**Product**
A three-pole moulded case circuit breaker, 250 A, with overload and short-circuit protection, for feeders in indoor switchboards.

**Who needs it**
- Panel builders who replace or add feeders on standard drilling.
- Operators who must see at a glance whether a feeder is on, off or tripped.

**Electrical targets (IEC 60947-2)**
- 400 V, 50 Hz, 25 kA, up to 40 °C around it.
- 800 V insulation and 8 kV impulse: at least 8 mm clearance and 12.5 mm creepage, between poles and from live parts to the panel and the outside.
- Holds 1.05 times its rating and trips at 1.3 times.
- Trips at once at 2,000 to 3,000 A, whichever poles carry the fault.
- At most 60 W lost at 250 A.

**Use**
- Contact speed must not depend on the hand. It must trip with the handle held.
- The handle must not rest at OFF if a contact has welded.
- At most 100 N on the handle, reset included.
- A yearly trip test by hand, without current.
- Room for a shunt release, fitted without opening the live inside.
- Hot gas leaves away from the operator.

**Fits**
- Panel: four M4 screws on 35 x 126 mm.
- Six M8 terminals at 35 mm pitch, 12 N m, for bars up to 25 mm wide with an 8.4 mm hole at most 11.5 mm from the end.
- At most 120 wide, 185 high and 110 mm deep over the handle; at most 2.0 kg.

**Business**
- 100,000 a year. A middle-priced product: cost matters, but not ahead of the standard.
- We make low-voltage switchgear. Dedicated tools pay at this volume; skilled hand work is scarce, so keep it to calibration and a few fitting steps.

**Design reasoning**

Sizes are in mm. Estimates are marked and remain to be tested.

## What the ratings ask

- 60 W over three poles allows 60 / 3 / 250² = 320 µΩ a pole, joints and contacts included.
- Three poles at 35 pitch fill most of the 120 width. The partitions between them must be thin and still give 12.5 creepage.
- The contacts need a mechanism that stores energy, passes a dead centre and then moves by itself.
- Any pole's fault must open all three poles.

## Four choices that set the layout

| Choice | Taken | Rejected, and why |
|---|---|---|
| Drive | One toggle over the middle pole, turning a crossbar with three arms | One mechanism a pole: the frame is 44.8 over its feet, so three side by side need 134 and the limit is 120 |
| Fixed contact | Line conductor folded back under the arm | Straight conductor: no opposed current under the arm to throw it open |
| Overload sensing | Copper heater beside a bimetal | Current through the bimetal: at 0.8 µΩ·m, 44 long and 13 x 1.2, it loses 141 W a pole |
| Latching | Cradle, latch, then a sear on the trip bar | Cradle straight on the sear: at a friction of 0.15 and 8.5 radius, an estimated 122 N gives 156 N·mm of friction; the latch cuts this to 23 N and 29 N·mm, before the return spring's share |

From the line end, each pole holds terminal, arc chute, contacts, crossbar, heater and load terminal. The body is 107 x 165.

## Carrying 250 A without too much copper

The line conductor is 22 x 3.5, or 250 / 77 = 3.2 A/mm². Three weigh about 200 g (100 x 77 mm² x 8.96 g/cm³ each). Doubling them would take the breaker from 1.755 to about 1.96 kg, with almost no margin left.

The heater narrows to 11 x 3 beside the bimetal, where warmth is wanted. Both conductors are screwed to the base at terminal and foot, so a cable's pull doesn't reach the contacts or the calibration.

## Contacts that press, then throw themselves open

Each contact spring gives about 55 N when closed, with play in the pins already taken off, 10 behind the arm's pin. The tip is 30 ahead of it, so it presses with 55 x 10 / 30 = 18 N. The crossbar travels on after touch, which gives about 2.1 of overtravel for wear after play in the pins.

In a short circuit the arm and the top of the fold carry opposed currents, about 10 apart over the 10 between the fold's riser and the tip. They push the arm open against its spring. Whether it opens before the latch does is to be tested.

The open gap is 15.5 at the middle of the tips. Seven steel plates, 1.5 thick at 3.5 pitch, split the arc. Fibre walls box them in, and vents above the line terminals let the gas out at that end.

## A toggle that ignores the hand

Two tension springs join the knee to the top of the handle fork. At ON each is stretched 4.9 at 24 N/mm, so the pair pulls about 240 N. As the handle moves, their line crosses the upper links' pivot and the toggle snaps.

Closed, the lower links lean 1.2 degrees past straight, and the upper links stop against spacers on the cradle's pin. The handle leans 24 degrees at ON and 14.5 tripped; OFF is nearly upright. When the latch lets go, the cradle swings up and folds the toggle, even with the handle held.

## One bar for every trip

Bimetals, armatures, the test button and a shunt release all turn one moulded trip bar. This is cheap and opens all poles, but the armatures' pulls add up. They have no separate setting.

## Materials and processes at 100,000 a year

| Pieces | Material | Process, and what it asks |
|---|---|---|
| Base, main cover | Glass polyester (BMC) | Compression moulded: draft, no undercuts |
| Crossbar | Filled phenolic | Compression moulded; two side cores form the pin holes |
| Trip bar | Glass polyester (BMC) | Injection moulded, parted through its paddles |
| Front cover, side blanks | Flame-retardant polycarbonate | Injection moulded: even walls |
| Handle, test button | Flame-retardant PA6-GF30 | Injection moulded, cored |
| Line conductors, heaters | Copper | Progressive die, tapped, silver plated; bend radius over 0.8 thickness |
| Arms | Copper | Blanked flat |
| Tips | Silver nickel fixed, tungsten copper moving | Pressed, sintered, brazed; an unlike pair resists welding |
| Bimetals | Bimetal strip | Blanked, with a tapped collar |
| Frame plates, fork, links | S355 steel | Stamped, zinc plated |
| Cradle, latch, sear | 16MnCr5 | Stamped, case hardened, catch faces ground |
| Frame pins | 16MnCr5 | Cold headed, body case hardened, to be coated with dry lubricant |
| Other shaped pins | 23MnB4 | Cold headed, to be coated with dry lubricant |
| Spacers | S235 tube | Sawn |
| Yokes, armatures, runners, splitter plates | DC01 steel | Stamped, plated |
| Chute walls, vent and end plates | Vulcanised fibre | Die cut |
| Back sheets | Polyester film | Die cut, glued over live screw heads |
| Springs | Spring steel | Coiled |

Screws, nuts, washers, rivets, dowel pins and copper braids are bought. The dowel pins are to be coated like the shaped ones.

## Building it mostly from the front

1. Braze tips, runners and braids before any bimetal or plastic comes near.
2. Rivet bimetals and yokes to the heaters, and armatures and sear to the trip bar.
3. Rivet the mechanism between its frame plates, grease the pins and hook on the main springs.
4. Pin arms and lower links into the crossbar.
5. Put terminal nuts and line conductors in the base, lower in the works and screw them down. Glue on the back sheets.
6. Add chutes, vent plates and end plates; calibrate and lock the bimetal screws.
7. Fit handle and main cover, then side blanks, button, front cover and terminal bolts.

## Check against the brief

| Target | Verdict |
|---|---|
| 120 x 185 x 110 | Met: 107 x 165 x 96.1, with the handle upright, its deepest place |
| 2.0 kg | Met: 1.755 kg calculated |
| Panel and terminal positions, 25 bars | Positions met as drawn: 35 x 126 and 35 pitch. Bars fit only at nominal size: the fibre plates behind the lugs stand 11.5 from the bolts' axes. The bays are 25.3 wide at the lug's seat. Moulding tolerances have to be worked out, and bays and plates given more room if needed |
| On, off or tripped at a glance | Met: the grip's end moves about 10 from ON to tripped and about 18 from there to OFF, beside moulded marks |
| 12 N m | To be tested in the moulded nut pockets |
| Clearance 8, creepage 12.5 | Clearance met by estimate. Creepage **missed** at the handle: from the springs' pin, live through the coupling pin, round the skirt to the outside is an estimated 4.4 + 3.3 + 3.6 = 11.3, so the skirt must reach further past its opening. Elsewhere creepage is within a twentieth of the limit and not shown until tolerances are counted. Between poles: 9.4 and 12.9; foot screws to panel 13.1. From the splitter plates' tabs round the cover's lip to the outside, a lip 5 deep would leave about 9. Beside the outer chutes it reaches 4 deeper into the base, for 9 + 4 = 13; whether so thin a lip moulds well has to be tried |
| 8 kV | To be tested, also across open contacts, where the splitter plates shorten the air path |
| 1.05 and 1.3 times rating, at 40 °C | To be tested; a bimetal moves its screw an estimated 2.8 and needs up to 2.4 |
| Instant trip at 2,000 to 3,000 A | **Missed**: about 2,250 A for one pole, but about 1,600 A for two together and 2,250 / √3 = 1,300 A for all three (estimates) |
| 25 kA; gas away from the operator | To be tested; the vents are at the line end |
| 60 W | To be tested; about 50 W estimated with clean tips. Tungsten copper oxidises in air, so test worn tips too; if they run over, the moving tips must change to silver tungsten |
| 100 N on the handle | To be tested; about 40 N, and 55 N to reset, estimated |
| Hand-independent, trips with handle held | To be tested |
| No rest at OFF when welded | To be tested; the spring line stays an estimated 2.1 on the ON side |
| Trip test by hand | To be tested; the button has 4 of travel and needs about 2 |
| Shunt release | Met for room: about 29 x 42 x 20 under the front cover, over a trip bar finger |
| Middle price, little hand work | Not costed; hooking on the main springs and gluing the back sheets add to the calibration |

Closing is another weak spot. The toggle drives an estimated 1.2 times what it must at a friction of 0.15, but only 0.97 times at 0.3, so the pins must be greased. Dried grease could stall the toggle with the contacts barely pressed and overheating, so the pins must also carry a bonded dry lubricant under the grease, and closing has to be tested with the grease aged. Stronger main springs would help, but their hooks already see an estimated 1,250 of 1,390 MPa. The shared trip bar is the price of a simple common trip, and separate settings alone wouldn't stop the pulls adding up. Each armature must get its own hinge and return spring and push the bar only once its own pole has pulled it in; the springs and their room have to be worked out.

## Shared pull, greased pins, short creepage: no release yet

The model that follows doesn't have the separately hinged armatures or the pins' dry lubricant yet, and coated pins have yet to prove that they close with aged grease. Each holds up release: the first misses the brief, and the second could start a fire. The short creepage at the handle misses the brief too, and also holds up release.

design.py (build123d, millimetres) builds the pieces and their assembly, and ends with product, the parts list, where each made piece names the folder of its shop programs. Its other words: bodies: what moves as one, the first standing still; joins: how the copies of a body hold; joints: a tree, each at 0 in the pose drawn; after: joints that move first; stops: copies that meet at the end of a range; loops: pins that close a linkage; followers: pushed along until they touch; springs: their two ends; order: each copy with the way it comes from, and how far; show: about six seconds of the product at work; stands: false if it is held, hung or bolted down; mounted: what a wall, door or bench holds; slings: cloth or cord fast to two bodies; yearly: how many are made in a year; spec: the ratings, loads, sizes and flows of such a product; tools: tool points with their payload. Part 1 of 2:

FILE: design.py
"""Three-pole 250 A moulded case circuit breaker with a thermal-magnetic trip, standing tripped.

The pieces are drawn with the breaker on its back: x across the poles, y toward the line end, z out of the panel.
Places in the mechanism are (y, z) pairs; its angles count from y toward z.
"""
from math import acos, asin, atan2, cos, degrees, radians, sin

from build123d import *


# Case
WIDTH, LENGTH, PITCH = 107, 165, 35
POLES, SIDES = (-PITCH, 0, PITCH), (-1, 1)
SEAM, FACE, FRONT, SURROUND = 40, 66, 75, 80.5  # tops of base, main cover, front cover and handle surround
DRAFT, PLAY = 0.5, 0.2
FIXING_Y, FIXING_D = 63, 4.5  # four M4 panel screws on 35 x 126
FIXINGS = [(i * PITCH / 2, j * FIXING_Y) for i in SIDES for j in SIDES]
TERMINAL_Y, WINDOW, RECESS_W, RECESS_DEPTH, WINDOW_R = 72, 17, 21, 4, 4
BAY_Y = TERMINAL_Y - RECESS_W / 2
SLOT_W, NOTCH_W, SCREW_SEAT = 9, 7, 56
NOTCH_X, NOTCH_Y, SLOT_SCREW_Y = 49.8, 55.7, 71.5
COVER_SCREWS = [(i * x, j * y) for x, y in ((NOTCH_X, NOTCH_Y), (PITCH / 2, SLOT_SCREW_Y)) for i in SIDES for j in SIDES]
FRONT_L, FRONT_WALL, FRONT_SCREW_SEAT = 103, 2.2, 72.5
FRONT_SCREW_X, FRONT_SCREW_Y = 44, 41.5
FRONT_SCREWS = [(i * FRONT_SCREW_X, j * FRONT_SCREW_Y) for i in SIDES for j in SIDES]
SURROUND_W, SURROUND_L, SURROUND_Y, MARK_X = 27, 54, 2, 10
GATE_W, GATE_L, GATE_Y = 15.4, 34.5, 7.5  # the opening that the handle swings in
BLANK_L, BLANK_Z, BLANK_T, BLANK_TONGUE = 22, 57.5, 3.3, 1.2
PRY_Y, PRY_L, PRY_H = 41, 15.5, 5
BUTTON_X, BUTTON_Y, BUTTON_W, BUTTON_L = -47.2, -17.5, 6.2, 6.8
FLOOR, CEILING, PARTITION, WALL, BOSS_TOP = 4, 63, 2.7, 3, 68.5
MIDDLE_W, CHAMBER_L, NECK_W, BAY_TOP = 33, 103.8, 23, 57.5
BAY_W = 25.6  # for bars and narrow-palm cable lugs to 25 wide
LIP_T, LIP_H, LIP_DEEP, EXIT_WALL = 1.7, 5, 9, 5  # the cover's lip in the base, and beside the outer chutes; the base's wall under a wire exit
POCKET_Y, POCKET_L, POCKET_FLOOR, POCKET_T = -2, 43, 52.5, 2.5  # accessory pockets
HOOD, HOOD_Y, HOOD_L, HOOD_T, GATE_SLOPE = 72.5, 4, 40.5, 1.7, 18
SHEET_W, SHEET_L, SHEET_Y, SHEET_R = 104, 50, 44.5, 10  # insulating sheets on the back, reaching 12.5 past the foot screws
SHEET_T, SHEET_RECESS = 0.5, 0.6
PILOT, CLEARANCE = 2.5, 3.2  # holes for 2.9 tapping screws in a thermoset
BLANK_X = WIDTH / 2 - PLAY - BLANK_T / 2

# Current path
TERMINAL_Z, TERMINAL_W, TERMINAL_END, BOLT_HOLE = 24, 22, 81, 8.5  # M8 terminals for lugs with an 8.4 hole
LINE_T, LINE_R, LOAD_T, LOAD_R = 3.5, 3, 3, 2.5  # strips and their bend radii
ENDS = ((1, LINE_T), (-1, LOAD_T))
STRAP_SCREW_D, STRAP_SCREW_Y, STRAP_SCREW_SEAT, NUT_H = 3, 61.5, 11.9, 6.8  # the screw ends 0.6 below the lug's seat
FOOT_SCREW_D, FOOT_SCREW_Y, FOOT_SCREW_HEAD, FOOT_SCREW_Z = 4, 36.5, 9, 0.7  # countersunk, so it locates the strip too
DROP_Y, FOLD_Y, FOLD_TOP, FOLD_END = 55, 22, 20.5, 45  # outside sizes of the folded line conductor
TIP_Y, TIP_L, TIP_T, RUNNER_T = 34, 8, 2, 1.5
ARM_T, ARM_TOP, ARM_SEAT, ARM_HEEL, ARM_TAIL = 5, 9, -0.5, -5.5, -29  # from the arm's pin
HEATER_W, HEATER_Y, RISER_Y, HEATER_TOP, FOOT_END = 11, -42, -56, 46, -20
BRAID_W, BRAID_T, BRAID_RISE = 7, 5, 28  # 25 mm2 each, two a pole; they leave the open arm at this angle
BIMETAL_W, BIMETAL_T, HEATER_RIVET_Z, ADJUSTER_Z = 13, 1.2, 14.5, 58.5
ADJUSTER_D, COLLAR_H, BIMETAL_FOOT, BIMETAL_BEND = 2, 0.8, 10.5, 3.3  # an overload bends it by this angle
YOKE_T, ARMATURE_T, MAGNET_W, MAGNET_Z, MAGNET_H, MAGNET_GAP = 3, 2, 20, 28, 12, 2.3  # the gap when tripped

# Arc chutes
PLATES, PLATE_T, PLATE_W, PLATE_L, PLATE_PITCH, PLATE_TILT = 7, 1.5, 23, 20, 3.5, 10
CHUTE_Y, CHUTE_FRONT, CHUTE_BACK, CHUTE_TOP, CHEEK_T, TAB_L = 37.6, 22.5, 49.6, 56.8, 1, 8
PLATE_PLACES = [(CHUTE_Y, 26 + i * PLATE_PITCH) for i in range(PLATES)]
FIBRE_T, BARRIER_Y, LID_Z, WALL_TAB_Z = 1.5, 26.3, 51, 36  # the walls that box a chute in, to their middles
BAFFLE_Y = CHUTE_BACK - FIBRE_T / 2
END_PLATE_Y, END_PLATE_W, END_PLATE_TOP = 59.75, 27.2, 54.5

# Mechanism: pivots, levers and swings
BAR, FORK, CRADLE = Vector(-11, 20), Vector(-2.5, 28.5), Vector(18.5, 53)
LATCH, TRIP = Vector(-20, 33.5), Vector(-35, 46)
CRANK, HANGER = Vector(15, -1), Vector(-15, 5.5)  # arm pin on the crossbar, link pin on the cradle
RESET_PIN = Vector(-13.3, 25.5)  # on the fork
LOWER, LOCK = 15, 1.2  # the lower link; closed, it leans past straight, so the contacts can't fold the toggle
FORK_H, FORK_W, FORK_NECK, FORK_T = 41, 17, 6.6, 1.5
OPEN, SHUT = 20, 4  # the crossbar lifted and pressed down
WIPE, BLOW_OPEN = 5.5, 19  # an arm turned on it when closed (play in the pins takes 1.5 of this) and by a short circuit
OVERSET, LATCH_SWING, LATCH_SPARE = 2.5, 9, 1.5  # cradle pressed past its latch; latch released, and past its sear
TRIP_SWING, TRIP_PUSH = 6.2, 6  # the trip bar turned up to its latch, and pushed down by the button
TRIPPED, RESET = 14.5, -4.1  # the handle's lean toward the line end; at reset its grip meets the cover
CATCH_R, CATCH_ANGLE, RIM_ANGLE = 38.5, 198, 14  # the cradle's catch and the rim below it
SEAR_R, SEAR_ANGLE, SEAR_W, SEAR_T, SEAR_BEND = 8.5, 35, 8, 1, 1.5  # the steel edge on the trip bar that holds the latch
PIN_D, KNEE_D, SPACER_D, JOURNAL_D, SHAFT_D, TRIP_D = 4, 3, 5.5, 12, 14, 6
ARM_PIN_X, ARM_PIN_L, COUPLING_L = 35.9, 24, 32  # outer pins lie between rib and wall; the middle one reaches both frame plates
RIB_X, RIB_Y, RIB_TOP = 23.5, 2.2, 27  # ribs that keep the outer arm pins off the partitions, for creepage
STEEL_T, CRADLE_T, STEEL_R, HEAD_H = 1.2, 2, 1, 0.5
UPPER_X, LOWER_X, SPRING_X, FORK_X, FRAME_X = 1.1, 2.6, 7.8, 12.8, 14.4  # inner faces; the springs' middle
SPACER_L, KNEE_L, GROOVE_D, GROOVE_W = FRAME_X - UPPER_X - 0.1, 22, 2.4, 1.4  # the grooves take the springs' hooks
HOOK_R, HOOK_L, HOOK_WIRE = 3.2, 6, 1.9  # the main springs' hooks, smaller than the coils, to the middle of the wire
FEET_Y, FEET_Z, FEET_W, FEET_X, FEET_SCREW_X = (-22.5, 12.5), 22, 7, 22.4, 19.5
SKIRT_R, SKIRT_W, SKIRT_ANGLE, GRIP_R = 48, 21.4, 34.5, 67.6
PADDLE_T, ARMATURE_RIVET, LATCH_SPRING_L = 3, -7, 7
HOLDER_W, CONTACT_SPRING_Y, CONTACT_SPRING_Z = 18, 5, -13  # on the crossbar
BUTTON_FLANGE, BUTTON_TIP, BUTTON_TRAVEL, STEM_X, STEM_D = 64.5, 47.3, 4, -46.2, 3.3


def turned(point, angle):
    return point.rotate(Axis.Z, angle)


def polar(radius, angle):
    return turned(Vector(radius, 0), angle)


def bearing(line):
    return degrees(atan2(line.Y, line.X))


def meet(a, from_a, b, from_b):
    """The point at these distances from a and b, left of the line from a to b."""
    span = (b - a).length
    return a + polar(from_a, bearing(b - a) + degrees(acos((from_a**2 + span**2 - from_b**2) / (2 * from_a * span))))


def open_toggle(released):
    """Link pin and knee at this angle of the cradle, with the contacts open."""
    top = CRADLE + turned(HANGER, -released)
    return top, meet(ARM_PIN, LOWER, top, UPPER)


def hinged(pivot, angle=0, x=0):
    return Pos(x, pivot.X, pivot.Y) * Rot(angle, 0, 0)


ARM_PIN, ARM_PIN_ON, LINK_PIN_ON = BAR + turned(CRANK, OPEN), BAR + turned(CRANK, -SHUT), CRADLE + HANGER
KNEE_ON = ARM_PIN_ON + polar(LOWER, bearing(LINK_PIN_ON - ARM_PIN_ON) - LOCK)
UPPER = (LINK_PIN_ON - KNEE_ON).length
KNEE = meet(ARM_PIN, LOWER, CRADLE, (KNEE_ON - CRADLE).length)  # tripped, the upper links have swung with the cradle
RELEASE = bearing(KNEE_ON - CRADLE) - bearing(KNEE - CRADLE)
LINK_PIN = CRADLE + turned(HANGER, -RELEASE)
ARM_TIP = Vector(TIP_Y, FOLD_TOP + 2 * TIP_T) - ARM_PIN_ON
DROOP = WIPE - SHUT  # of the arm's nose, so that the closed tips lie flat
ON = 90 - bearing(CRADLE - FORK) - degrees(asin((FORK_NECK + SPACER_D / 2) / (CRADLE - FORK).length))
CATCH = polar(CATCH_R, CATCH_ANGLE)  # presses in front of the latch's pin, so it throws a freed latch off
HOOK_TOP = turned(CRADLE + polar(CATCH_R, CATCH_ANGLE - 7.5) - LATCH, -LATCH_SWING)  # on the latch
TRIP_OVER = degrees(asin(MAGNET_GAP / (TRIP.Y - MAGNET_Z)))  # the armatures meet their yokes
ADJUSTER_TIP = TRIP.X - 3.5  # set 0.5 clear of the latched trip bar
SPRING_PIN = FORK + polar(FORK_H + KNEE_D / 2, 90 - TRIPPED)
SPRING_LEAN = bearing(SPRING_PIN - KNEE)
HOOK = polar((GROOVE_D + HOOK_WIRE) / 2, SPRING_LEAN)
SPRING_TOP, SPRING_FOOT = SPRING_PIN + HOOK, KNEE - HOOK
SPRINGS = {  # wire, outside, active coils, free and fitted length
    "Main spring": (HOOK_WIRE, 9.5, 12, 35.4, (SPRING_TOP - SPRING_FOOT).length),
    "Contact spring": (1.3, 8.2, 3, 12.7, CRANK.Y + ARM_SEAT - CONTACT_SPRING_Z),
    "Latch spring": (0.5, 6, 6, 16, LATCH_SPRING_L),
    "Button spring": (0.5, 5.6, 7, 16, BUTTON_FLANGE - POCKET_FLOOR),
}
PINS = {  # body, length between the shoulders, riveted ends
    "Frame pin": (PIN_D - 0.1, 2 * FRAME_X, 3),
    "Link pin": (3.4, 2 * UPPER_X, 2.5),
}
CUT = Mode.SUBTRACT


def level(z):
    return Plane.XY.offset(z)


def pull(start, end, mode=Mode.ADD, taper=DRAFT):
    """Extrudes the last sketch from one height to another, narrowing by the draft as it goes."""
    prisms = extrude(amount=end - start, mode=Mode.PRIVATE).solids()
    lean = taper if end > start else -taper
    add([p.draft(p.faces() - p.faces().filter_by(Plane.XY), Plane.XY, lean).moved(Pos(Z=start)) for p in prisms], mode=mode)


def case_outline():
    with BuildSketch() as outline:
        Rectangle(WIDTH, LENGTH)
        with GridLocations(WIDTH + 1, LENGTH - 5.6, 2, 2):  # grooves along the corners
            Circle(2.1, mode=CUT)
        with GridLocations(WIDTH, LENGTH, 2, 2):
            Rectangle(1.4, 5.6, mode=CUT)
        with GridLocations(PITCH, LENGTH - 8, 2, 2):  # keyways for phase barriers
            Circle(2, mode=CUT)
        with GridLocations(PITCH, LENGTH, 2, 2):
            Rectangle(2.4, 8, mode=CUT)
    return outline.sketch


def chambers(inset, neck_end, middle_w=MIDDLE_W):
    """The three pole channels, this far inside the base's walls."""
    with BuildSketch() as plan:
        Rectangle(WIDTH - 2 * (WALL + inset), CHAMBER_L - 2 * inset)
        with GridLocations(PITCH, 0, 3, 1):
            Rectangle(NECK_W - 2 * inset, 2 * neck_end)
        with BuildSketch(mode=CUT):  # partitions, with bosses round the mechanism's feet
            Rectangle(MIDDLE_W + 2 * (PARTITION + inset), LENGTH)
            with Locations([(0, y) for y in FEET_Y]):
                Rectangle(2 * (FEET_X + 1.8 + inset), FEET_W + 3.6 + 2 * inset)
            Rectangle(middle_w, LENGTH, mode=CUT)
        with GridLocations(WIDTH, 0, 2, 1):
            Rectangle(2 * (EXIT_WALL + inset), BLANK_L + 2 * inset, mode=CUT)
        fillet(plan.vertices(), 0.8)
    return plan.sketch


def make_base():
    with BuildPart() as base:
        with BuildSketch():
            add(case_outline())
            with GridLocations(WIDTH, 0, 2, 1):  # wire channels down the sides
                Rectangle(1.4, 50, mode=CUT)
        pull(SEAM, 0)
        with Locations((0, -13, 0)):  # wire channel across the back
            Box(WIDTH, 11, 4, mode=CUT)
        with BuildSketch():  # pry notches
            with Locations([(i * WIDTH / 2, PRY_Y) for i in SIDES]):
                RectangleRounded(2.4, PRY_L, 0.8)
        pull(SEAM, SEAM - PRY_H, CUT, 1)
        with BuildSketch():  # pole channels
            add(chambers(0, DROP_Y + 0.7))
        pull(SEAM, FLOOR, CUT)
        for end, strap in ENDS:  # terminal bays with their nut pockets
            places = [(x, end * TERMINAL_Y) for x in POLES]
            with BuildSketch():
                with Locations(places):
                    Rectangle(NECK_W, 2 * (TERMINAL_Y - DROP_Y + 1))
                    Rectangle(BAY_W, 2 * (TERMINAL_Y - END_PLATE_Y))
            pull(SEAM, TERMINAL_Z - strap, CUT)
            with BuildSketch():
                with Locations(places):
                    RegularPolygon(6.7, 6, major_radius=False)
            pull(TERMINAL_Z - strap, TERMINAL_Z - strap - NUT_H, CUT)
            with BuildSketch():
                with Locations(places):
                    Circle(4.6)
            pull(TERMINAL_Z, 5, CUT)
        with Locations([(x, DROP_Y, TERMINAL_Z - LINE_T) for x in POLES]):  # room for the conductors' bends
            Box(TERMINAL_W + 0.4, 2 * LINE_R, 5, mode=CUT)
        with BuildSketch():  # grooves for the vent and end plates
            with GridLocations(PITCH, 2 * END_PLATE_Y, 3, 2):
                Rectangle(END_PLATE_W + 0.6, FIBRE_T + 0.5)
        pull(SEAM, TERMINAL_Z, CUT)
        with BuildSketch():  # ribs in front of the chutes and pads under the mechanism's feet
            with Locations([(x + i * 14.3, CHUTE_FRONT - 1.2) for x in POLES for i in SIDES]):
                Rectangle(5.8, 2)
            with Locations([(i * MIDDLE_W / 2, y) for i in SIDES for y in FEET_Y]):
                Rectangle(3, FEET_W)
        pull(FLOOR, FEET_Z)
        with BuildSketch():  # ribs at the outer arm pins
            with Locations([(i * (RIB_X + PITCH / 2) / 2, RIB_Y) for i in SIDES]):
                RectangleRounded(RIB_X - PITCH / 2, FEET_Y[1] - RIB_Y, 0.8, align=(Align.CENTER, Align.MIN))
        pull(FLOOR, RIB_TOP)
        with BuildSketch():  # pockets for the feet
            with Locations([(i * (FRAME_X + FEET_X + 0.3) / 2, y) for i in SIDES for y in FEET_Y]):
                Rectangle(FEET_X + 0.3 - FRAME_X, FEET_W + 0.6)
        pull(SEAM, FEET_Z, CUT)
        with BuildSketch(Plane.YZ):  # crossbar seats, which the closed toggle presses the journals into
            with Locations(BAR + Vector(0, 0.1)):
                Circle(JOURNAL_D / 2 + 0.1)
                Trapezoid(JOURNAL_D + 0.7, SEAM - BAR.Y, 89.3, rotation=180, align=(Align.CENTER, Align.MAX))
        extrude(amount=FEET_X + 3, both=True, mode=CUT)
        with BuildSketch():  # tongues that shut the partitions behind the trip bar
            with GridLocations(MIDDLE_W + PARTITION, 0, 2, 1), Locations((0, TRIP.X)):
                Rectangle(PARTITION, TRIP_D + 0.2)
        pull(SEAM, TRIP.Y - TRIP_D / 2 - 0.3)
        with Locations(level(SEAM)), Locations(COVER_SCREWS):
            Hole(PILOT / 2, 10)
        with Locations([(i * FEET_SCREW_X, y, FEET_Z) for i in SIDES for y in FEET_Y]):
            Hole(PILOT / 2, 9)
        with BuildSketch():
            with Locations(FIXINGS):
                Circle(FIXING_D / 2 + 0.35)
        pull(SEAM, 0, CUT)
        for radius, top in ((1.9, TERMINAL_Z), (3.9, STRAP_SCREW_SEAT)):  # the strap screws are sunk well clear of the panel
            with BuildSketch():
                with GridLocations(PITCH, 2 * STRAP_SCREW_Y, 3, 2):
                    Circle(radius)
            pull(0, top, CUT)
        with BuildSketch():  # recesses for the back sheets
            with GridLocations(0, 2 * SHEET_Y, 1, 2):
                RectangleRounded(SHEET_W + 0.6, SHEET_L + 0.6, SHEET_R + 0.3)
        extrude(amount=SHEET_RECESS, mode=CUT)
        with Locations(-level(SHEET_RECESS)), GridLocations(PITCH, 2 * FOOT_SCREW_Y, 3, 2):
            CounterSinkHole(FOOT_SCREW_D / 2 + 0.2, FOOT_SCREW_HEAD / 2 + FOOT_SCREW_Z - SHEET_RECESS, FLOOR, 90)
        with BuildSketch():  # coring between the terminals
            with GridLocations(PITCH, 2 * SLOT_SCREW_Y - 1, 2, 2):
                RectangleRounded(6.5, 7, 1.5)
        pull(0, SEAM - 13, CUT)
    return base.part


def blank_outline(play):
    with BuildSketch() as outline:
        with Locations((0, BLANK_Z)):
            Trapezoid(BLANK_L + 2 * play, FACE - BLANK_Z, 89, rotation=180, align=(Align.CENTER, Align.MAX))
        fillet(outline.vertices().group_by(Axis.Y)[0], 2 + play)
    return outline.sketch


def make_main_cover():
    pocket_w, inset = (WIDTH - MIDDLE_W) / 2 - PARTITION - WALL, PLAY + LIP_T
    pockets = [(i * ((WIDTH - pocket_w) / 2 - WALL), POCKET_Y) for i in SIDES]
    with BuildPart() as cover:
        with BuildSketch():
            add(case_outline())
        pull(SEAM, FACE)
        with BuildSketch():  # hood over the fork
            with Locations((0, HOOD_Y)):
                RectangleRounded(MIDDLE_W + 4, HOOD_L + 4.5, 2)
        pull(FACE, HOOD, taper=1)
        with BuildSketch(Plane.YZ):  # and over the handle's skirt
            with Locations(FORK):
                Circle(SKIRT_R + 2.8)
            with Locations((0, FACE)):
                Rectangle(LENGTH, HOOD - FACE, align=(Align.CENTER, Align.MIN), mode=Mode.INTERSECT)
        extrude(amount=SURROUND_W / 2 - 0.4, both=True)
        with BuildSketch():  # handle surround
            with Locations((0, SURROUND_Y)):
                RectangleRounded(SURROUND_W + 0.3, SURROUND_L + 0.3, 2.2)
        pull(FACE, SURROUND)
        fillet(cover.faces().sort_by(Axis.Z)[-1].edges(), 1.2)
        with BuildSketch(level(SURROUND)):  # marks for on, tripped and off
            with Locations((MARK_X, 18.2)):
                Rectangle(0.7, 4)
            with Locations((MARK_X, 10)):
                Rectangle(3.2, 0.7)
            with Locations((MARK_X, -0.7)):
                Circle(1.7)
                Circle(1, mode=CUT)
        extrude(amount=-0.4, mode=CUT)
        with BuildSketch(Plane.XZ.offset(15.5)):  # the line that parts off the name pad
            with Locations((0, FRONT)):
                Rectangle(SURROUND_W + 2, 2 * (SURROUND - FRONT), align=(Align.CENTER, Align.MIN))
                RectangleRounded(SURROUND_W - 0.6, 2 * (SURROUND - FRONT - 0.4), 0.8, mode=CUT)
        extrude(amount=0.3, both=True, mode=CUT)
        with BuildSketch():  # the lip that overlaps the base's walls and partitions all round
            add(chambers(PLAY, END_PLATE_Y, MIDDLE_W - 2 * PLAY))
        pull(SEAM, SEAM - LIP_H)
        with BuildSketch():  # pole channels
            add(chambers(inset, END_PLATE_Y))
        pull(SEAM - LIP_H, CEILING, CUT)
        with BuildSketch():  # the lip goes deeper beside the outer chutes, for creepage from the splitter plates' tabs
            with Locations([(i * (WIDTH / 2 - WALL - inset + LIP_T / 2), (CHUTE_FRONT + CHUTE_BACK) / 2) for i in SIDES]):
                Rectangle(LIP_T, CHUTE_BACK - CHUTE_FRONT)
        pull(SEAM, SEAM - LIP_DEEP)
        with BuildSketch():
            with Locations((0, HOOD_Y)):
                Rectangle(MIDDLE_W - 0.6, HOOD_L)
        pull(CEILING, HOOD - HOOD_T, CUT, 1)
        with BuildPart(mode=CUT):  # the vault that the skirt runs under
            with BuildSketch():
                Rectangle(SKIRT_W + 0.9, LENGTH)
            pull(CEILING, SURROUND)
            with Locations(hinged(FORK)):
                Cylinder(SKIRT_R + 0.4, WIDTH, rotation=(0, 90, 0), mode=Mode.INTERSECT)
        with BuildPart(mode=CUT):  # room for the ends of the springs' pin
            with BuildSketch():
                with Locations((0, HOOD_Y)):
                    Rectangle(KNEE_L + 2.2, HOOD_L - 1)
            pull(CEILING, SURROUND)
            with Locations(hinged(FORK)):
                Cylinder(FORK_H + KNEE_D + 0.8, WIDTH, rotation=(0, 90, 0), mode=Mode.INTERSECT)
        with BuildPart(mode=CUT):  # the handle's opening; its upper end slopes with the grip
            with BuildSketch():
                with Locations((0, GATE_Y)):
                    RectangleRounded(GATE_W, GATE_L + 0.2, 2)
            pull(SURROUND, FACE)
            split(bisect_by=Plane(Pos(0, GATE_Y + GATE_L / 2 + 0.2, SURROUND) * Rot(90 - GATE_SLOPE, 0, 0)))
        with BuildSketch():  # pads that hold the chutes down and take the front screws
            with Locations([(x + i * 11, FRONT_SCREW_Y) for x in POLES for i in SIDES],
                           [(i * (PITCH + 11), -FRONT_SCREW_Y) for i in SIDES]):
                Rectangle(11, 8)
        pull(CEILING, CHUTE_TOP + PLAY, taper=1)
        with BuildSketch():  # accessory pockets
            with Locations(pockets):
                Rectangle(pocket_w + 1, POCKET_L + 5)
        pull(CEILING, POCKET_FLOOR - POCKET_T)
        with BuildSketch():
            with Locations(pockets):
                RectangleRounded(pocket_w, POCKET_L, 1.5)
        pull(FACE, POCKET_FLOOR, CUT)
        with BuildSketch():  # thicker walls at the wire exits
            with GridLocations(WIDTH - 7, 0, 2, 1):
                Rectangle(3.2, BLANK_L + 4)
        pull(POCKET_FLOOR, FACE)
        with BuildSketch():  # wire exits, and the seats of their blanks
            with GridLocations(WIDTH, 0, 2, 1):
                Rectangle(2 * BLANK_T, BLANK_L - 4)
        pull(BLANK_Z, SEAM, CUT)
        with BuildSketch(Plane.YZ.offset(-WIDTH / 2), Plane.YZ.offset(WIDTH / 2)):
            add(blank_outline(PLAY / 2))
        extrude(amount=6, both=True, mode=CUT)
        with BuildSketch():
            with GridLocations(2 * BLANK_X, 0, 2, 1):
                Rectangle(BLANK_TONGUE + 0.3, BLANK_L + 2.4)
        pull(FACE, BLANK_Z + 2, CUT)
        with BuildPart(mode=CUT) as grooves:  # grooves beside the wire exits
            with BuildSketch():
                with GridLocations(WIDTH, 44, 2, 2):
                    Rectangle(2.2, 4.2)
            pull(FACE, FACE - 20)
            fillet(grooves.edges().filter_by(Axis.X).group_by(Axis.Z)[0], 1.8)
        with BuildSketch():  # terminal bays, recesses and windows
            with GridLocations(PITCH, LENGTH, 3, 2):
                Rectangle(TERMINAL_W, LENGTH - 2 * BAY_Y)
        pull(SEAM, BAY_TOP, CUT)
        with BuildSketch():  # grooves for the vent and end plates, open to the bays
            with GridLocations(PITCH, 2 * END_PLATE_Y, 3, 2):
                Rectangle(END_PLATE_W + 0.6, FIBRE_T + 0.5)
            with GridLocations(PITCH, LENGTH, 3, 2):
                Rectangle(TERMINAL_W, LENGTH - 2 * END_PLATE_Y)
        pull(SEAM - LIP_H, END_PLATE_TOP + PLAY, CUT)
        with BuildPart(mode=CUT) as recesses:
            with BuildSketch():
                with GridLocations(PITCH, LENGTH, 3, 2):
                    RectangleRounded(RECESS_W, LENGTH - 2 * BAY_Y, WINDOW_R + 1)
            pull(FACE, FACE - RECESS_DEPTH, taper=2)
            fillet(recesses.edges().group_by(Axis.Z)[0], 1)
        with BuildSketch():
            with GridLocations(PITCH, 2 * TERMINAL_Y, 3, 2):
                RectangleRounded(WINDOW, WINDOW, WINDOW_R)
        pull(FACE - RECESS_DEPTH, BAY_TOP, CUT, 1)
        with BuildSketch():  # slots between the poles, notches for the side screws
            with GridLocations(PITCH, LENGTH, 2, 2):
                SlotCenterToCenter(LENGTH - 2 * FIXING_Y, SLOT_W, rotation=90)
            with GridLocations(WIDTH, 2 * NOTCH_Y, 2, 2):
                SlotCenterToCenter(WIDTH - 2 * NOTCH_X, NOTCH_W)
        pull(FACE, SCREW_SEAT, CUT)
        with BuildSketch():  # tongues that shut the crossbar seats
            with GridLocations(MIDDLE_W + PARTITION + inset, 0, 2, 1), Locations((0, BAR.X)):
                Rectangle(PARTITION + inset, JOURNAL_D + 0.3)
        pull(SEAM, BAR.Y + 3.6)
        with BuildSketch(Plane.YZ):  # room for crossbar and trip bar
            with Locations(BAR + Vector(0, 0.1)):
                Circle(JOURNAL_D / 2 + 0.1)
            with Locations(TRIP):
                Circle(TRIP_D / 2 + 0.3)
                Trapezoid(TRIP_D + 0.9, TRIP.Y - SEAM + LIP_H, 89.2, align=(Align.CENTER, Align.MAX))
        extrude(amount=FEET_X + 3, both=True, mode=CUT)
        with BuildSketch():
            with Locations(COVER_SCREWS):
                Circle(CLEARANCE / 2 + 0.1)
            with Locations(FIXINGS):
                Circle(FIXING_D / 2 + 0.15)
        pull(SCREW_SEAT, SEAM, CUT)
        with BuildSketch():  # bosses for the front screws
            with Locations(FRONT_SCREWS):
                Circle(3.5)
        pull(FACE, BOSS_TOP)
        with Locations(level(BOSS_TOP)), Locations(FRONT_SCREWS):
            Hole(PILOT / 2, 9.7)
        with Locations(level(FACE)), GridLocations(100, 141, 2, 2):  # holes for terminal shrouds
            Hole(1.5, 8)
        with Locations([(i * STEM_X, BUTTON_Y, POCKET_FLOOR) for i in SIDES]):  # for the test button and for a shunt release
            Hole(STEM_D / 2 + 0.15, POCKET_T)
    return cover.part


def make_side_blank():
    with BuildPart() as blank:
        with BuildSketch(Plane.YZ):
            add(blank_outline(-PLAY / 2))
        extrude(amount=BLANK_T / 2, both=True)
        with Locations((0, 0, FACE)):  # tongues
            Box(BLANK_TONGUE, BLANK_L + 2, FACE - BLANK_Z - 2.2, align=(Align.CENTER, Align.CENTER, Align.MAX))
        split(bisect_by=level(FACE - PLAY / 2), keep=Keep.BOTTOM)
    return blank.part


def make_back_sheet():  # covers the live screw heads
    with BuildPart() as sheet:
        with BuildSketch():
            RectangleRounded(SHEET_W, SHEET_L, SHEET_R)
            with Locations([(i * PITCH / 2, FIXING_Y - SHEET_Y) for i in SIDES]):
                Circle(3, mode=CUT)
        extrude(amount=-SHEET_T)
    return sheet.part


def make_front_cover():
    width, under = WIDTH - 0.5, FRONT - FRONT_WALL
    with BuildPart() as front:
        with BuildSketch():
            Rectangle(width, FRONT_L)
        pull(FACE, FRONT, taper=1)
        fillet(front.edges().group_by(Axis.Z)[-1].filter_by(Axis.X), 3.5)
        chamfer(front.edges().group_by(Axis.Z)[-1].filter_by(Axis.Y), 2)
        with BuildPart(mode=CUT) as hollow:
            with BuildSketch():
                RectangleRounded(width - 2 * FRONT_WALL, FRONT_L - 2 * FRONT_WALL, 2)
            pull(FACE, under, taper=1)
            fillet(hollow.edges().group_by(Axis.Z)[-1], 1.5)
        for radius, foot in ((5, FRONT_SCREW_SEAT - 2), (3.3, BOSS_TOP)):  # screw bosses
            with BuildSketch():
                with Locations(FRONT_SCREWS):
                    Circle(radius)
            pull(under, foot, taper=1)
        with BuildSketch():  # the sleeve that guides the test button
            with Locations((BUTTON_X - 0.3, BUTTON_Y)):
                Rectangle(BUTTON_W + 4.2, BUTTON_L + 3.6)
        pull(under, FACE, taper=1)
        with BuildSketch():
            with Locations((0, SURROUND_Y)):
                RectangleRounded(SURROUND_W + 0.9, SURROUND_L + 0.9, 2.5)
            with Locations((BUTTON_X, BUTTON_Y)):
                RectangleRounded(BUTTON_W + 0.6, BUTTON_L + 0.6, 0.8)
        pull(FRONT, FACE, CUT)
        with BuildSketch():
            with Locations(FRONT_SCREWS):
                Circle(3.5)
        pull(FRONT, FRONT_SCREW_SEAT, CUT, 2)
        with Locations(FRONT_SCREWS):
            Hole(CLEARANCE / 2, FRONT)
        with BuildSketch(level(FRONT)):  # label fields
            with Locations([(i * 33, 7.7) for i in SIDES]):
                RectangleRounded(31, 36.5, 2)
        extrude(amount=-0.3, mode=CUT)
    return front.part


def make_handle():
    with BuildPart() as handle:
        with BuildSketch():  # socket on the fork
            Rectangle(SKIRT_W - 3, FORK_W + 4.4)
        pull(SKIRT_R - 1.5, FORK_H - 2)
        with BuildSketch():  # it stands on four ribs, clear of the springs' pin and hooks
            with GridLocations(10, 0, 3, 1):
                Rectangle(8.4, FORK_W + 0.2)
            Rectangle(SKIRT_W, FORK_W - 6)
        pull(FORK_H, SKIRT_R - 1.5, CUT)
        Box(SKIRT_W, FORK_W + 0.2, 2 * FORK_H, mode=CUT)
        with BuildSketch(Plane.YZ):
            with BuildLine():
                CenterArc((0, 0), SKIRT_R - 1, 90 - SKIRT_ANGLE, 2 * SKIRT_ANGLE)
            trace(line_width=2)
        extrude(amount=SKIRT_W / 2, both=True)
        with BuildPart() as grip:
            with BuildSketch():
                Rectangle(12.6, 7.5)
            pull(SKIRT_R - 1.5, GRIP_R, taper=1.5)
            fillet(grip.edges().group_by(Axis.Z)[-1].filter_by(Axis.Y), 3)
            fillet(grip.edges() - grip.edges().group_by(Axis.Z)[0] - grip.edges().filter_by(Axis.Y), 0.9)
        fillet(handle.edges(Select.NEW).filter_by_position(Axis.Z, SKIRT_R - 1, SKIRT_R + 0.1), 0.8)
        with BuildSketch():  # coring
            RectangleRounded(8, 3.2, 1)
        pull(SKIRT_R - 3, GRIP_R - 3, CUT, 1.5)
    return handle.part


def make_test_button():
    with BuildPart() as button:
        with BuildSketch(level(FACE)):
            with Locations((BUTTON_X - STEM_X, 0)):
                RectangleRounded(BUTTON_W, BUTTON_L, 0.6)
        extrude(amount=FRONT - 0.8 - FACE)
        with BuildSketch(level(FACE)):  # flange and stem
            RectangleRounded(BUTTON_W - 0.6, BUTTON_L + 2.6, 2.6)
        extrude(amount=BUTTON_FLANGE - FACE)
        for radius, foot in ((2.2, POCKET_FLOOR + BUTTON_TRAVEL), (STEM_D / 2, BUTTON_TIP)):
            with BuildSketch(level(BUTTON_FLANGE)):
                Circle(radius)
            extrude(amount=foot - BUTTON_FLANGE)
        with BuildSketch(Plane.YZ):  # barbs on the split stem snap under the pocket's floor
            with Locations((0, BUTTON_TIP)):
                Trapezoid(STEM_D + 1, POCKET_FLOOR - POCKET_T - PLAY - BUTTON_TIP, 75, rotation=180, align=(Align.CENTER, Align.MAX))
        extrude(amount=0.6, both=True)
        with Locations((0, 0, BUTTON_TIP)):
            Box(BUTTON_W, 1.2, 22, mode=CUT)
        with Locations([(i * BUTTON_W / 2, 0, FACE + 3.2) for i in SIDES]):  # coring
            Box(BUTTON_W - 2, BUTTON_L - 3, 6, mode=CUT)
    return button.part


def make_crossbar():
    back, front, top, bottom = -SHAFT_D / 2 - 0.2, 21, SHAFT_D / 2 + 0.2, CONTACT_SPRING_Z - 1.7
    holders = [(x, (back + front) / 2) for x in POLES]
    with BuildPart() as bar:
        for height in (bottom, top):
            with BuildSketch():
                with Locations(holders):
                    Rectangle(HOLDER_W, front - back)
            pull(0, height, taper=1)
        with BuildSketch():  # the shaft, with a shoulder inside each partition
            Rectangle(2 * PITCH, JOURNAL_D / 2 - 0.05, align=(Align.CENTER, Align.MIN))
            Trapezoid(MIDDLE_W - 0.4, SHAFT_D / 2, 88, align=(Align.CENTER, Align.MIN))
        revolve(axis=Axis.X)
        with BuildSketch():  # slots for the arms and links
            with Locations(holders):
                Rectangle(ARM_T + 0.5, 2 * front)
            with Locations([(x, front) for x in POLES]):
                Rectangle(2 * (LOWER_X + STEEL_T) + 0.6, 2 * (front - CRANK.X + 8))
        pull(top, CRANK.Y + ARM_HEEL - 1.5, CUT)
        with BuildSketch(level(CRANK.Y + ARM_HEEL)):  # ledges that the open arms rest on
            with Locations([(x, front - 1.9) for x in POLES]):
                Rectangle(HOLDER_W - 4, 3)
        extrude(amount=-3)
        with Locations([hinged(CRANK, BLOW_OPEN, x) * Pos(0, ARM_TAIL, ARM_SEAT) for x in POLES]):  # stops for blown-open arms
            Box(ARM_T + 0.2, CRANK.X, ARM_TOP, align=(Align.CENTER, Align.MIN, Align.MIN), mode=CUT)
        with BuildSketch(Plane.YZ):  # corners taken off to clear the floor and the braids
            Polygon((back, -9.5), (back + 3.5, bottom), (10, bottom), (front, -11), (front, top), (back + 3, top), (back, top - 3),
                    align=None)
        extrude(amount=WIDTH / 2, both=True, mode=Mode.INTERSECT)
        with BuildSketch():  # spring pockets
            with Locations([Pos(x, CONTACT_SPRING_Y) * Rot(0, 0, 90) for x in POLES]):
                Circle(SPRINGS["Contact spring"][1] / 2 + 0.4)
        pull(top, CONTACT_SPRING_Z, CUT)
        with Locations(Plane.YZ), Locations(CRANK):
            Hole(PIN_D / 2 + 0.05)
    return bar.part


def make_trip_bar():
    with BuildPart() as bar:
        with BuildSketch(Plane.YZ):
            Circle(TRIP_D / 2 - 0.05)
        extrude(amount=1.8 - STEM_X, both=True)
        with BuildSketch(Plane.XZ):  # paddles for the armatures below and the bimetals above
            with Locations([(x, 2.5) for x in POLES]):
                RectangleRounded(10, 27, 1.5)
        extrude(amount=PADDLE_T / 2, both=True)
        with GridLocations(PITCH, 0, 3, 1):
            Box(10, TRIP_D, TRIP_D / 2, align=(Align.CENTER, Align.CENTER, Align.MAX))
        with BuildSketch():  # collars inside the frame
            with GridLocations(2 * FRAME_X - 2, 0, 2, 1):
                Trapezoid(1.8, 4.5, 88, align=(Align.CENTER, Align.MIN))
        revolve(axis=Axis.X)
        with BuildSketch(Plane.XZ):  # the seat that backs the sear and keeps it straight
            with Locations((0, -1)):
                Rectangle(SEAR_W + 3, 4)
        extrude(amount=-PADDLE_T / 2 - ARMATURE_T - SEAR_T)
        with Locations((0, PADDLE_T / 2 + ARMATURE_T, 0)):
            Box(SEAR_W + 0.2, TRIP_D, TRIP_D, align=(Align.CENTER, Align.MIN, Align.CENTER), mode=CUT)
        with BuildSketch(Plane.XZ):  # fingers under the test button and under a shunt release
            with Locations([(i * STEM_X, -2.5) for i in SIDES]):
                Rectangle(3.4, 3)
        extrude(amount=TRIP.X - BUTTON_Y - 2, taper=DRAFT)
        with BuildSketch(Plane.XZ):  # the pip in the latch spring
            with Locations((0, ADJUSTER_Z - TRIP.Y)):
                Circle(2.2)
        extrude(amount=-PADDLE_T / 2 - 2.2, taper=3)
        with Locations(Plane.XZ), Locations([(x, ARMATURE_RIVET) for x in POLES]):
            Hole(1.3)
    return bar.part


def strip(thickness, radius, *corners):
    """The section of a bent strip, from the corners of its middle line."""
    with BuildSketch() as section:
        with BuildLine():
            FilletPolyline(*corners, radius=radius + thickness / 2)
        trace(line_width=thickness)
    return section.sketch


def make_sear():  # runs out along a radius of the trip bar, so the freed latch passes clear over it
    y, foot = PADDLE_T / 2 + ARMATURE_T, ARMATURE_RIVET - 4
    edge = polar(SEAR_R, SEAR_ANGLE)
    under = edge + polar(SEAR_T, SEAR_ANGLE - 90)
    outer, inner = (p - polar((p.X - face) / cos(radians(SEAR_ANGLE)), SEAR_ANGLE) for p, face in ((edge, y), (under, y + SEAR_T)))
    with BuildPart() as sear:
        with BuildSketch(Plane.YZ) as side:
            Polygon((y, foot), (y + SEAR_T, foot), inner, under, edge, outer, align=None)
            for corner, radius in ((inner, SEAR_BEND), (outer, SEAR_BEND + SEAR_T)):
                fillet(side.vertices().sort_by_distance(corner)[0], radius)
        extrude(amount=SEAR_W / 2, both=True)
        fillet(sear.edges().filter_by(Axis.Y).group_by(Axis.Z)[0], 1.5)
        with Locations(Plane.XZ), Locations((0, ARMATURE_RIVET)):
            Hole(1.3)
    return sear.part


def make_line_conductor():
    h = LINE_T / 2
    with BuildPart() as conductor:
        with BuildSketch(Plane.YZ):
            add(strip(LINE_T, LINE_R, (TERMINAL_END, TERMINAL_Z - h), (DROP_Y - h, TERMINAL_Z - h), (DROP_Y - h, FLOOR + h),
                      (FOLD_Y + h, FLOOR + h), (FOLD_Y + h, FOLD_TOP - h), (FOLD_END, FOLD_TOP - h)))
        extrude(amount=TERMINAL_W / 2, both=True)
        ends = conductor.edges().filter_by(Axis.Z).filter_by(lambda e: abs(e.length - LINE_T) < 0.01)
        fillet(ends.filter_by_position(Axis.Y, FOLD_END, FOLD_END) + ends.group_by(Axis.Y)[-1], 2)
        with Locations((0, TERMINAL_Y, TERMINAL_Z)):
            Hole(BOLT_HOLE / 2, LINE_T)
        with Locations((0, STRAP_SCREW_Y, TERMINAL_Z)):
            Hole(STRAP_SCREW_D / 2, LINE_T)  # M3
        with Locations((0, FOOT_SCREW_Y, FLOOR + LINE_T)):
            Hole(FOOT_SCREW_D / 2, LINE_T)  # M4
    return conductor.part


def make_heater():
    h = LOAD_T / 2
    with BuildPart() as heater:
        with BuildSketch(Plane.YZ):
            add(strip(LOAD_T, LOAD_R, (-TERMINAL_END, TERMINAL_Z - h), (RISER_Y + h, TERMINAL_Z - h), (RISER_Y + h, HEATER_TOP - h),
                      (HEATER_Y - h, HEATER_TOP - h), (HEATER_Y - h, FLOOR + h), (FOOT_END, FLOOR + h)))
        extrude(amount=TERMINAL_W / 2, both=True)
        with BuildSketch() as plan:  # narrow where it heats, wide at the terminal and under the braids
            with Locations((0, -TERMINAL_END)):
                Rectangle(HEATER_W, TERMINAL_END + FOOT_END, align=(Align.CENTER, Align.MIN))
                RectangleRounded(TERMINAL_W, TERMINAL_END + RISER_Y - LOAD_R - 0.5, 2, align=(Align.CENTER, Align.MIN))
            with Locations((0, FOOT_END)):
                RectangleRounded(ARM_T + 2 * BRAID_W, 14, 2, align=(Align.CENTER, Align.MAX))
        extrude(amount=HEATER_TOP, mode=Mode.INTERSECT)
        with Locations((0, -TERMINAL_Y, TERMINAL_Z)):
            Hole(BOLT_HOLE / 2, LOAD_T)
        with Locations((0, -STRAP_SCREW_Y, TERMINAL_Z)):
            Hole(STRAP_SCREW_D / 2, LOAD_T)  # M3
        with Locations((0, -FOOT_SCREW_Y, FLOOR + LOAD_T)):
            Hole(FOOT_SCREW_D / 2, LOAD_T)  # M4
        with Locations(Plane.XZ), Locations((0, HEATER_RIVET_Z)):
            Hole(1.55)
    return heater.part


def make_tip(width):
    with BuildPart() as tip:
        with BuildSketch():
            RectangleRounded(width, TIP_L, 0.8)
        extrude(amount=TIP_T)
    return tip.part


def make_fixed_tip():
    return make_tip(8)


def make_moving_tip():
    return make_tip(ARM_T)


def make_arc_runner():
    with BuildPart() as runner:
        with BuildSketch() as plan:
            Trapezoid(17, 9.4, 65, rotation=180, align=(Align.CENTER, Align.MAX))
            fillet(plan.vertices(), 1.5)
        extrude(amount=RUNNER_T)
    return runner.part


def make_moving_arm():
    nose = [turned(ARM_TIP + Vector(corner), -DROOP) for corner in ((-8, 0), (6.5, 0), (6.5, 6), (-11, 9))]
    with BuildPart() as arm:
        with BuildSketch(Plane.YZ) as side:
            Polygon((ARM_TAIL, ARM_SEAT), (-4.8, ARM_SEAT), (-4.2, ARM_HEEL), (7.5, ARM_HEEL), *nose, (8, ARM_TOP), (ARM_TAIL, ARM_TOP),
                    align=None)
            fillet(side.vertices().sort_by_distance((0, 0))[0], 1.3)  # beside the contact spring
            fillet([v for v in side.vertices() if Vector(v).length > 6.5], 2.5)
            Circle(PIN_D / 2 + 0.05, mode=CUT)
        extrude(amount=ARM_T / 2, both=True)
    return arm.part


def make_braid():  # a wide loop from the side of the arm's tail down to the heater's foot
    start, low = ARM_PIN + turned(Vector(ARM_TAIL + 4.3, 2.2), OPEN), FLOOR + LOAD_T + BRAID_T / 2
    bend = start + polar(7.5, 180 - BRAID_RISE)
    with BuildPart() as braid:
        with BuildSketch(Plane.YZ):
            with BuildLine():
                lead = Line(start, bend)
                loop = JernArc(bend, lead % 1, (bend.Y - low) / (1 + cos(radians(BRAID_RISE))), 180 + BRAID_RISE)
                Line(loop @ 1, (FOOT_END, low))
            trace(line_width=BRAID_T)
        extrude(amount=BRAID_W / 2, both=True)
    return braid.part


def make_bimetal():
    with BuildPart() as bimetal:
        with BuildSketch(Plane.XZ) as blade:
            x, waist, top = BIMETAL_W / 2, HEATER_TOP - 6, ADJUSTER_Z + 4.1
            Polygon((-x, BIMETAL_FOOT), (x, BIMETAL_FOOT), (x, waist), (4.5, top), (-4.5, top), (-x, waist), align=None)
            fillet(blade.vertices(), 1.5)
            with Locations((0, HEATER_RIVET_Z)):
                Circle(1.55, mode=CUT)
        extrude(amount=-BIMETAL_T)
        with BuildSketch(Plane.XZ):  # a drawn collar for the calibration screw
            with Locations((0, ADJUSTER_Z)):
                Circle((ADJUSTER_D + BIMETAL_T) / 2)
        extrude(amount=-BIMETAL_T - COLLAR_H)
        with Locations(Plane.XZ), Locations((0, ADJUSTER_Z)):
            Hole(ADJUSTER_D / 2)  # M2
    return bimetal.part


def make_yoke():
    x, back = (MAGNET_W - YOKE_T) / 2, HEATER_Y - LOAD_T - YOKE_T / 2
    poles = TRIP.X + PADDLE_T / 2 - MAGNET_GAP
    with BuildPart() as yoke:
        with BuildSketch(level(MAGNET_Z)):
            add(strip(YOKE_T, YOKE_T / 2, (-x, poles), (-x, back), (x, back), (x, poles)))
        extrude(amount=MAGNET_H)
        with BuildSketch(Plane.XZ.offset(-back)):  # the tail that is riveted to the heater
            with Locations((0, HEATER_RIVET_Z)):
                SlotCenterPoint((0, 8), (0, 0), 9.2)
                Circle(1.55, mode=CUT)
        extrude(amount=YOKE_T / 2, both=True)
    return yoke.part


def make_armature():
    with BuildPart() as armature:
        with BuildSketch(Plane.XZ) as blade:  # as wide as the yoke, with a neck that lies against the trip bar's shoulder
            with Locations((0, MAGNET_Z - TRIP.Y)):
                Rectangle(MAGNET_W, MAGNET_H, align=(Align.CENTER, Align.MIN))
                Rectangle(10, TRIP.Y - TRIP_D / 2 - MAGNET_Z, align=(Align.CENTER, Align.MIN))
            fillet(blade.vertices(), 1)
            with Locations((0, ARMATURE_RIVET)):
                Circle(1.3, mode=CUT)
        extrude(amount=-ARMATURE_T)
    return armature.part


def make_splitter_plate(staked=True):
    with BuildPart() as plate:
        with BuildSketch() as plan:
            Rectangle(PLATE_W, PLATE_L)
            Polygon((-7.5, -PLATE_L / 2), (7.5, -PLATE_L / 2), (4, -3), (4, 3), (0, 6.5), (-4, 3), (-4, -3), align=None, mode=CUT)
            fillet(plan.vertices(), 1)
            with GridLocations(PLATE_W, 0, 2, 1):
                Rectangle(2 * CHEEK_T + (0 if staked else 1.3), TAB_L)
            if staked:  # the tabs are spread outside the cheeks
                with GridLocations(PLATE_W + 2 * CHEEK_T + 0.55, 0, 2, 1):
                    Rectangle(0.55, TAB_L + 1.4)
        extrude(amount=PLATE_T / 2, both=True)
    return plate.part


def make_chute_cheek():
    with BuildPart() as cheek:
        with BuildSketch(Plane.YZ):
            with Locations((CHUTE_FRONT, FLOOR)):
                RectangleRounded(CHUTE_BACK - CHUTE_FRONT, CHUTE_TOP - FLOOR, 1, align=Align.MIN)
            with Locations(PLATE_PLACES):
                Rectangle(TAB_L + 0.1, PLATE_T + 0.1, rotation=PLATE_TILT, mode=CUT)
            with Locations((CHUTE_Y, LID_Z)):
                Rectangle(TAB_L + 0.1, FIBRE_T + 0.1, mode=CUT)
            with Locations((BARRIER_Y, WALL_TAB_Z), (BAFFLE_Y, WALL_TAB_Z)):
                Rectangle(FIBRE_T + 0.1, 2 * TAB_L + 0.1, mode=CUT)
        extrude(amount=CHEEK_T / 2, both=True)
    return cheek.part


def chute_wall(start, end, tab, tab_l):
    """A fibre wall between the cheeks, with a tab in each."""
    with BuildSketch() as wall:
        with Locations((0, start)):
            RectangleRounded(PLATE_W, end - start, 0.5, align=(Align.CENTER, Align.MIN))
        with Locations((0, tab)):
            Rectangle(PLATE_W + 2 * CHEEK_T, tab_l)
    return wall.sketch


def make_chute_lid():  # keeps the arc from the handle's skirt
    with BuildPart() as lid:
        add(chute_wall(BARRIER_Y + FIBRE_T / 2 + 0.1, CHUTE_BACK - FIBRE_T - 0.1, CHUTE_Y, TAB_L))
        extrude(amount=FIBRE_T / 2, both=True)
    return lid.part


def make_arc_barrier():  # keeps the arc from the mechanism; the end of its slot catches a blown-open arm
    with BuildPart() as barrier:
        with BuildSketch(Plane.XZ):
            add(chute_wall(FOLD_TOP + PLAY, LID_Z + FIBRE_T / 2, WALL_TAB_Z, 2 * TAB_L))
            RectangleRounded(ARM_T + 1.6, 2 * (LID_Z - 3), 0.5, mode=CUT)
        extrude(amount=FIBRE_T / 2, both=True)
    return barrier.part


def make_arc_baffle():  # shields the conductor's riser and breaks up the gas behind all the plates
    with BuildPart() as baffle:
        with BuildSketch(Plane.XZ):
            add(chute_wall(FLOOR + LINE_T + 0.5, CEILING - PLAY, WALL_TAB_Z, 2 * TAB_L))
            with Locations((0, 38.5)), GridLocations(5, 13, 4, 2):
                SlotOverall(10, 2, rotation=90, mode=CUT)
        extrude(amount=FIBRE_T / 2, both=True)
    return baffle.part


def make_end_plate(vents=False):
    with BuildPart() as plate:
        with BuildSketch(Plane.XZ):
            with Locations((0, TERMINAL_Z)):
                RectangleRounded(END_PLATE_W, END_PLATE_TOP - TERMINAL_Z, 0.8, align=(Align.CENTER, Align.MIN))
            if vents:  # above the lug and its bolt, and between the baffle's slots
                with Locations((0, END_PLATE_TOP - 9)), GridLocations(5.5, 0, 3, 1):
                    SlotOverall(12, 2.5, rotation=90, mode=CUT)
        extrude(amount=FIBRE_T / 2, both=True)
    return plate.part


def make_vent_plate():
    return make_end_plate(vents=True)


def make_right_frame_plate():
    x, z, edge = FRAME_X + STEEL_T / 2, FEET_Z + STEEL_T / 2, FEET_Z + STEEL_T + STEEL_R + 0.1
    back, front, shoulder, top = TRIP.X - 6.5, CRADLE.X + 4, TRIP.Y + 3.5, CRADLE.Y + 4
    (a, b), (c, d) = ((y - FEET_W / 2, y + FEET_W / 2) for y in FEET_Y)
    with BuildPart() as plate:
        with BuildSketch(Plane.XZ):
            add(strip(STEEL_T, STEEL_R, (FEET_X, z), (x, z), (x, FACE)))
        extrude(amount=LENGTH / 2, both=True)
        with BuildSketch(Plane.YZ) as side:
            Polygon((a, 0), (b, 0), (b, edge), (c, edge), (c, 0), (d, 0), (d, 38), (front, 47), (front, top),
                    (CRADLE.X - 4, top), (6, shoulder), (back, shoulder), (back, SEAM), (a, 30), align=None)
            with Locations(BAR):
                Circle(SHAFT_D / 2 + 0.15, mode=CUT)
            with Locations(TRIP):  # every load presses the trip bar into the closed end
                SlotCenterPoint((0, 4), (0, 0), TRIP_D + 0.1, mode=CUT)
            fillet([v for v in side.vertices() if v.Y > TRIP.Y + 0.5 or edge + 1 < v.Y < TRIP.Y - 1], 1)
            with Locations(ARM_PIN - Vector(0, 0.3)):  # the coupling pin stops here when the contacts open
                Circle(PIN_D / 2 + 0.3, mode=CUT)
            with Locations(CRADLE, LATCH, FORK):
                Circle(PINS["Frame pin"][2] / 2, mode=CUT)
        extrude(amount=FEET_X, mode=Mode.INTERSECT)
        fillet(plate.edges().filter_by(Axis.Z).group_by(Axis.X)[-1], 1)
        with Locations([(FEET_SCREW_X, y, z) for y in FEET_Y]):
            Hole(CLEARANCE / 2)
    return plate.part


def make_left_frame_plate():
    return mirror(make_right_frame_plate(), Plane.YZ)

def make_fork():
    x, z, half, boss = FORK_X + FORK_T / 2, FORK_H - FORK_T / 2, FORK_W / 2, 4.3
    with BuildPart() as fork:
        with BuildSketch(Plane.XZ):
            add(strip(FORK_T, FORK_T, (-x, -FORK_W), (-x, z), (x, z), (x, -FORK_W)))
        extrude(amount=FORK_H, both=True)
        with BuildSketch(Plane.YZ) as side:
            Polygon((boss, 0), (FORK_NECK, 20), (FORK_NECK, FORK_H - 7.5), (half, FORK_H - 4.5), (half, 2 * FORK_H), (-half, 2 * FORK_H),
                    (-half, RESET_PIN.Y + 6), RESET_PIN + Vector(-6.5, 3.5), (-boss, 0), align=None)
            fillet([v for v in side.vertices() if v.X < 0 < v.Y < FORK_H], 3.5)
            Circle(boss)
            with Locations((0, 0), RESET_PIN):
                Circle(PIN_D / 2, mode=CUT)
        extrude(amount=FRAME_X, both=True, mode=Mode.INTERSECT)
        with BuildSketch(level(FORK_H)):  # the hooks come up through slots to a pin, whose collar lies in the hole
            with GridLocations(2 * SPRING_X, 0, 2, 1):
                SlotOverall(2 * HOOK_R + HOOK_WIRE + 1, HOOK_WIRE + 0.6, rotation=90)
            Circle(1.9)
        extrude(amount=-FORK_T, mode=CUT)
    return fork.part


def reset_pin(lean, released):
    """Where the fork's pin lies on the cradle."""
    return turned(FORK + turned(RESET_PIN, -lean) - CRADLE, released)


def make_cradle():
    first, last = reset_pin(TRIPPED, RELEASE), reset_pin(RESET, -OVERSET)
    ramp = bearing(last - first)
    first, last = (p + polar(PIN_D / 2, ramp + 90) for p in (first, last))
    horn = last + polar(1.8, ramp)
    with BuildPart() as cradle:
        with BuildSketch(Plane.YZ):
            with BuildLine():
                rim = CenterArc((0, 0), CATCH_R, CATCH_ANGLE, RIM_ANGLE)  # holds the latch back while tripped
                floor = CenterArc((0, 0), (LATCH + turned(HOOK_TOP, -LATCH_SPARE) - CRADLE).length, CATCH_ANGLE, -11.5)
                Line(rim @ 0, floor @ 0)
                FilletPolyline(rim @ 1, polar(CATCH_R - 2.4, CATCH_ANGLE + RIM_ANGLE), (-28.5, -14.2), (-17, -11.5), (0, -3.5), (0, 4),
                               HANGER + Vector(0, 3), HANGER - Vector(3, 0), (-20, -5),
                               first - polar(1.5, ramp), horn,  # the ramp that the fork's pin resets it by
                               horn - Vector(0, 3), floor @ 1, radius=0.8)
            make_face()
            Circle(4.5)
            with Locations(HANGER):
                Circle(3.8)
                Circle(PINS["Link pin"][0] / 2 + 0.05, mode=CUT)
            Circle(PIN_D / 2, mode=CUT)
        extrude(amount=CRADLE_T / 2, both=True)
    return cradle.part


def make_latch():
    pivot, bar = CRADLE - LATCH, TRIP - LATCH
    spur, corner = bar + polar(SEAR_R + 0.05, SEAR_ANGLE + 0.8), bar + polar(SEAR_R, SEAR_ANGLE + TRIP_SWING)
    lip = corner - polar(1.1, SEAR_ANGLE + TRIP_SWING)  # the sear rests against it, which sets the overlap
    seat = bar + Vector(PADDLE_T / 2 + LATCH_SPRING_L, ADJUSTER_Z - TRIP.Y)
    hook = [pivot + polar(CATCH_R + 1.8, CATCH_ANGLE + 8), pivot + polar(CATCH_R + 0.8, CATCH_ANGLE),
            pivot + polar(CATCH_R - 3, CATCH_ANGLE), HOOK_TOP, (-1.2, 15.5), (-1.2, 19.5)]
    spring = [(2.6, -2), (2.2, 3.3), (0, 3.3), (0, 2.1), (-2.2, 1.9), (-2.2, -1.9), (0, -2.1), (0, -3.4)]
    back = [lip + Vector(0.4, 2.8), lip, corner, spur, turned(spur, -LATCH_SWING - 3.5), (-4, 15), (-4, 0)]
    with BuildPart() as latch:
        with BuildSketch(Plane.YZ) as side:
            Polygon(hook + [turned(seat + Vector(p), -LATCH_SWING) for p in spring] + back, align=None)
            fillet([v for v in side.vertices() if v.Y > HOOK_TOP.Y + 1 and v.distance_to(corner) > 1.3], 0.4)
            with Locations(turned(pivot, -LATCH_SWING)):  # the face that lies on the tripped cradle's rim
                Circle(CATCH_R, mode=CUT)
            Circle(4.1)
            Circle(PIN_D / 2, mode=CUT)
        extrude(amount=CRADLE_T / 2, both=True)
    return latch.part
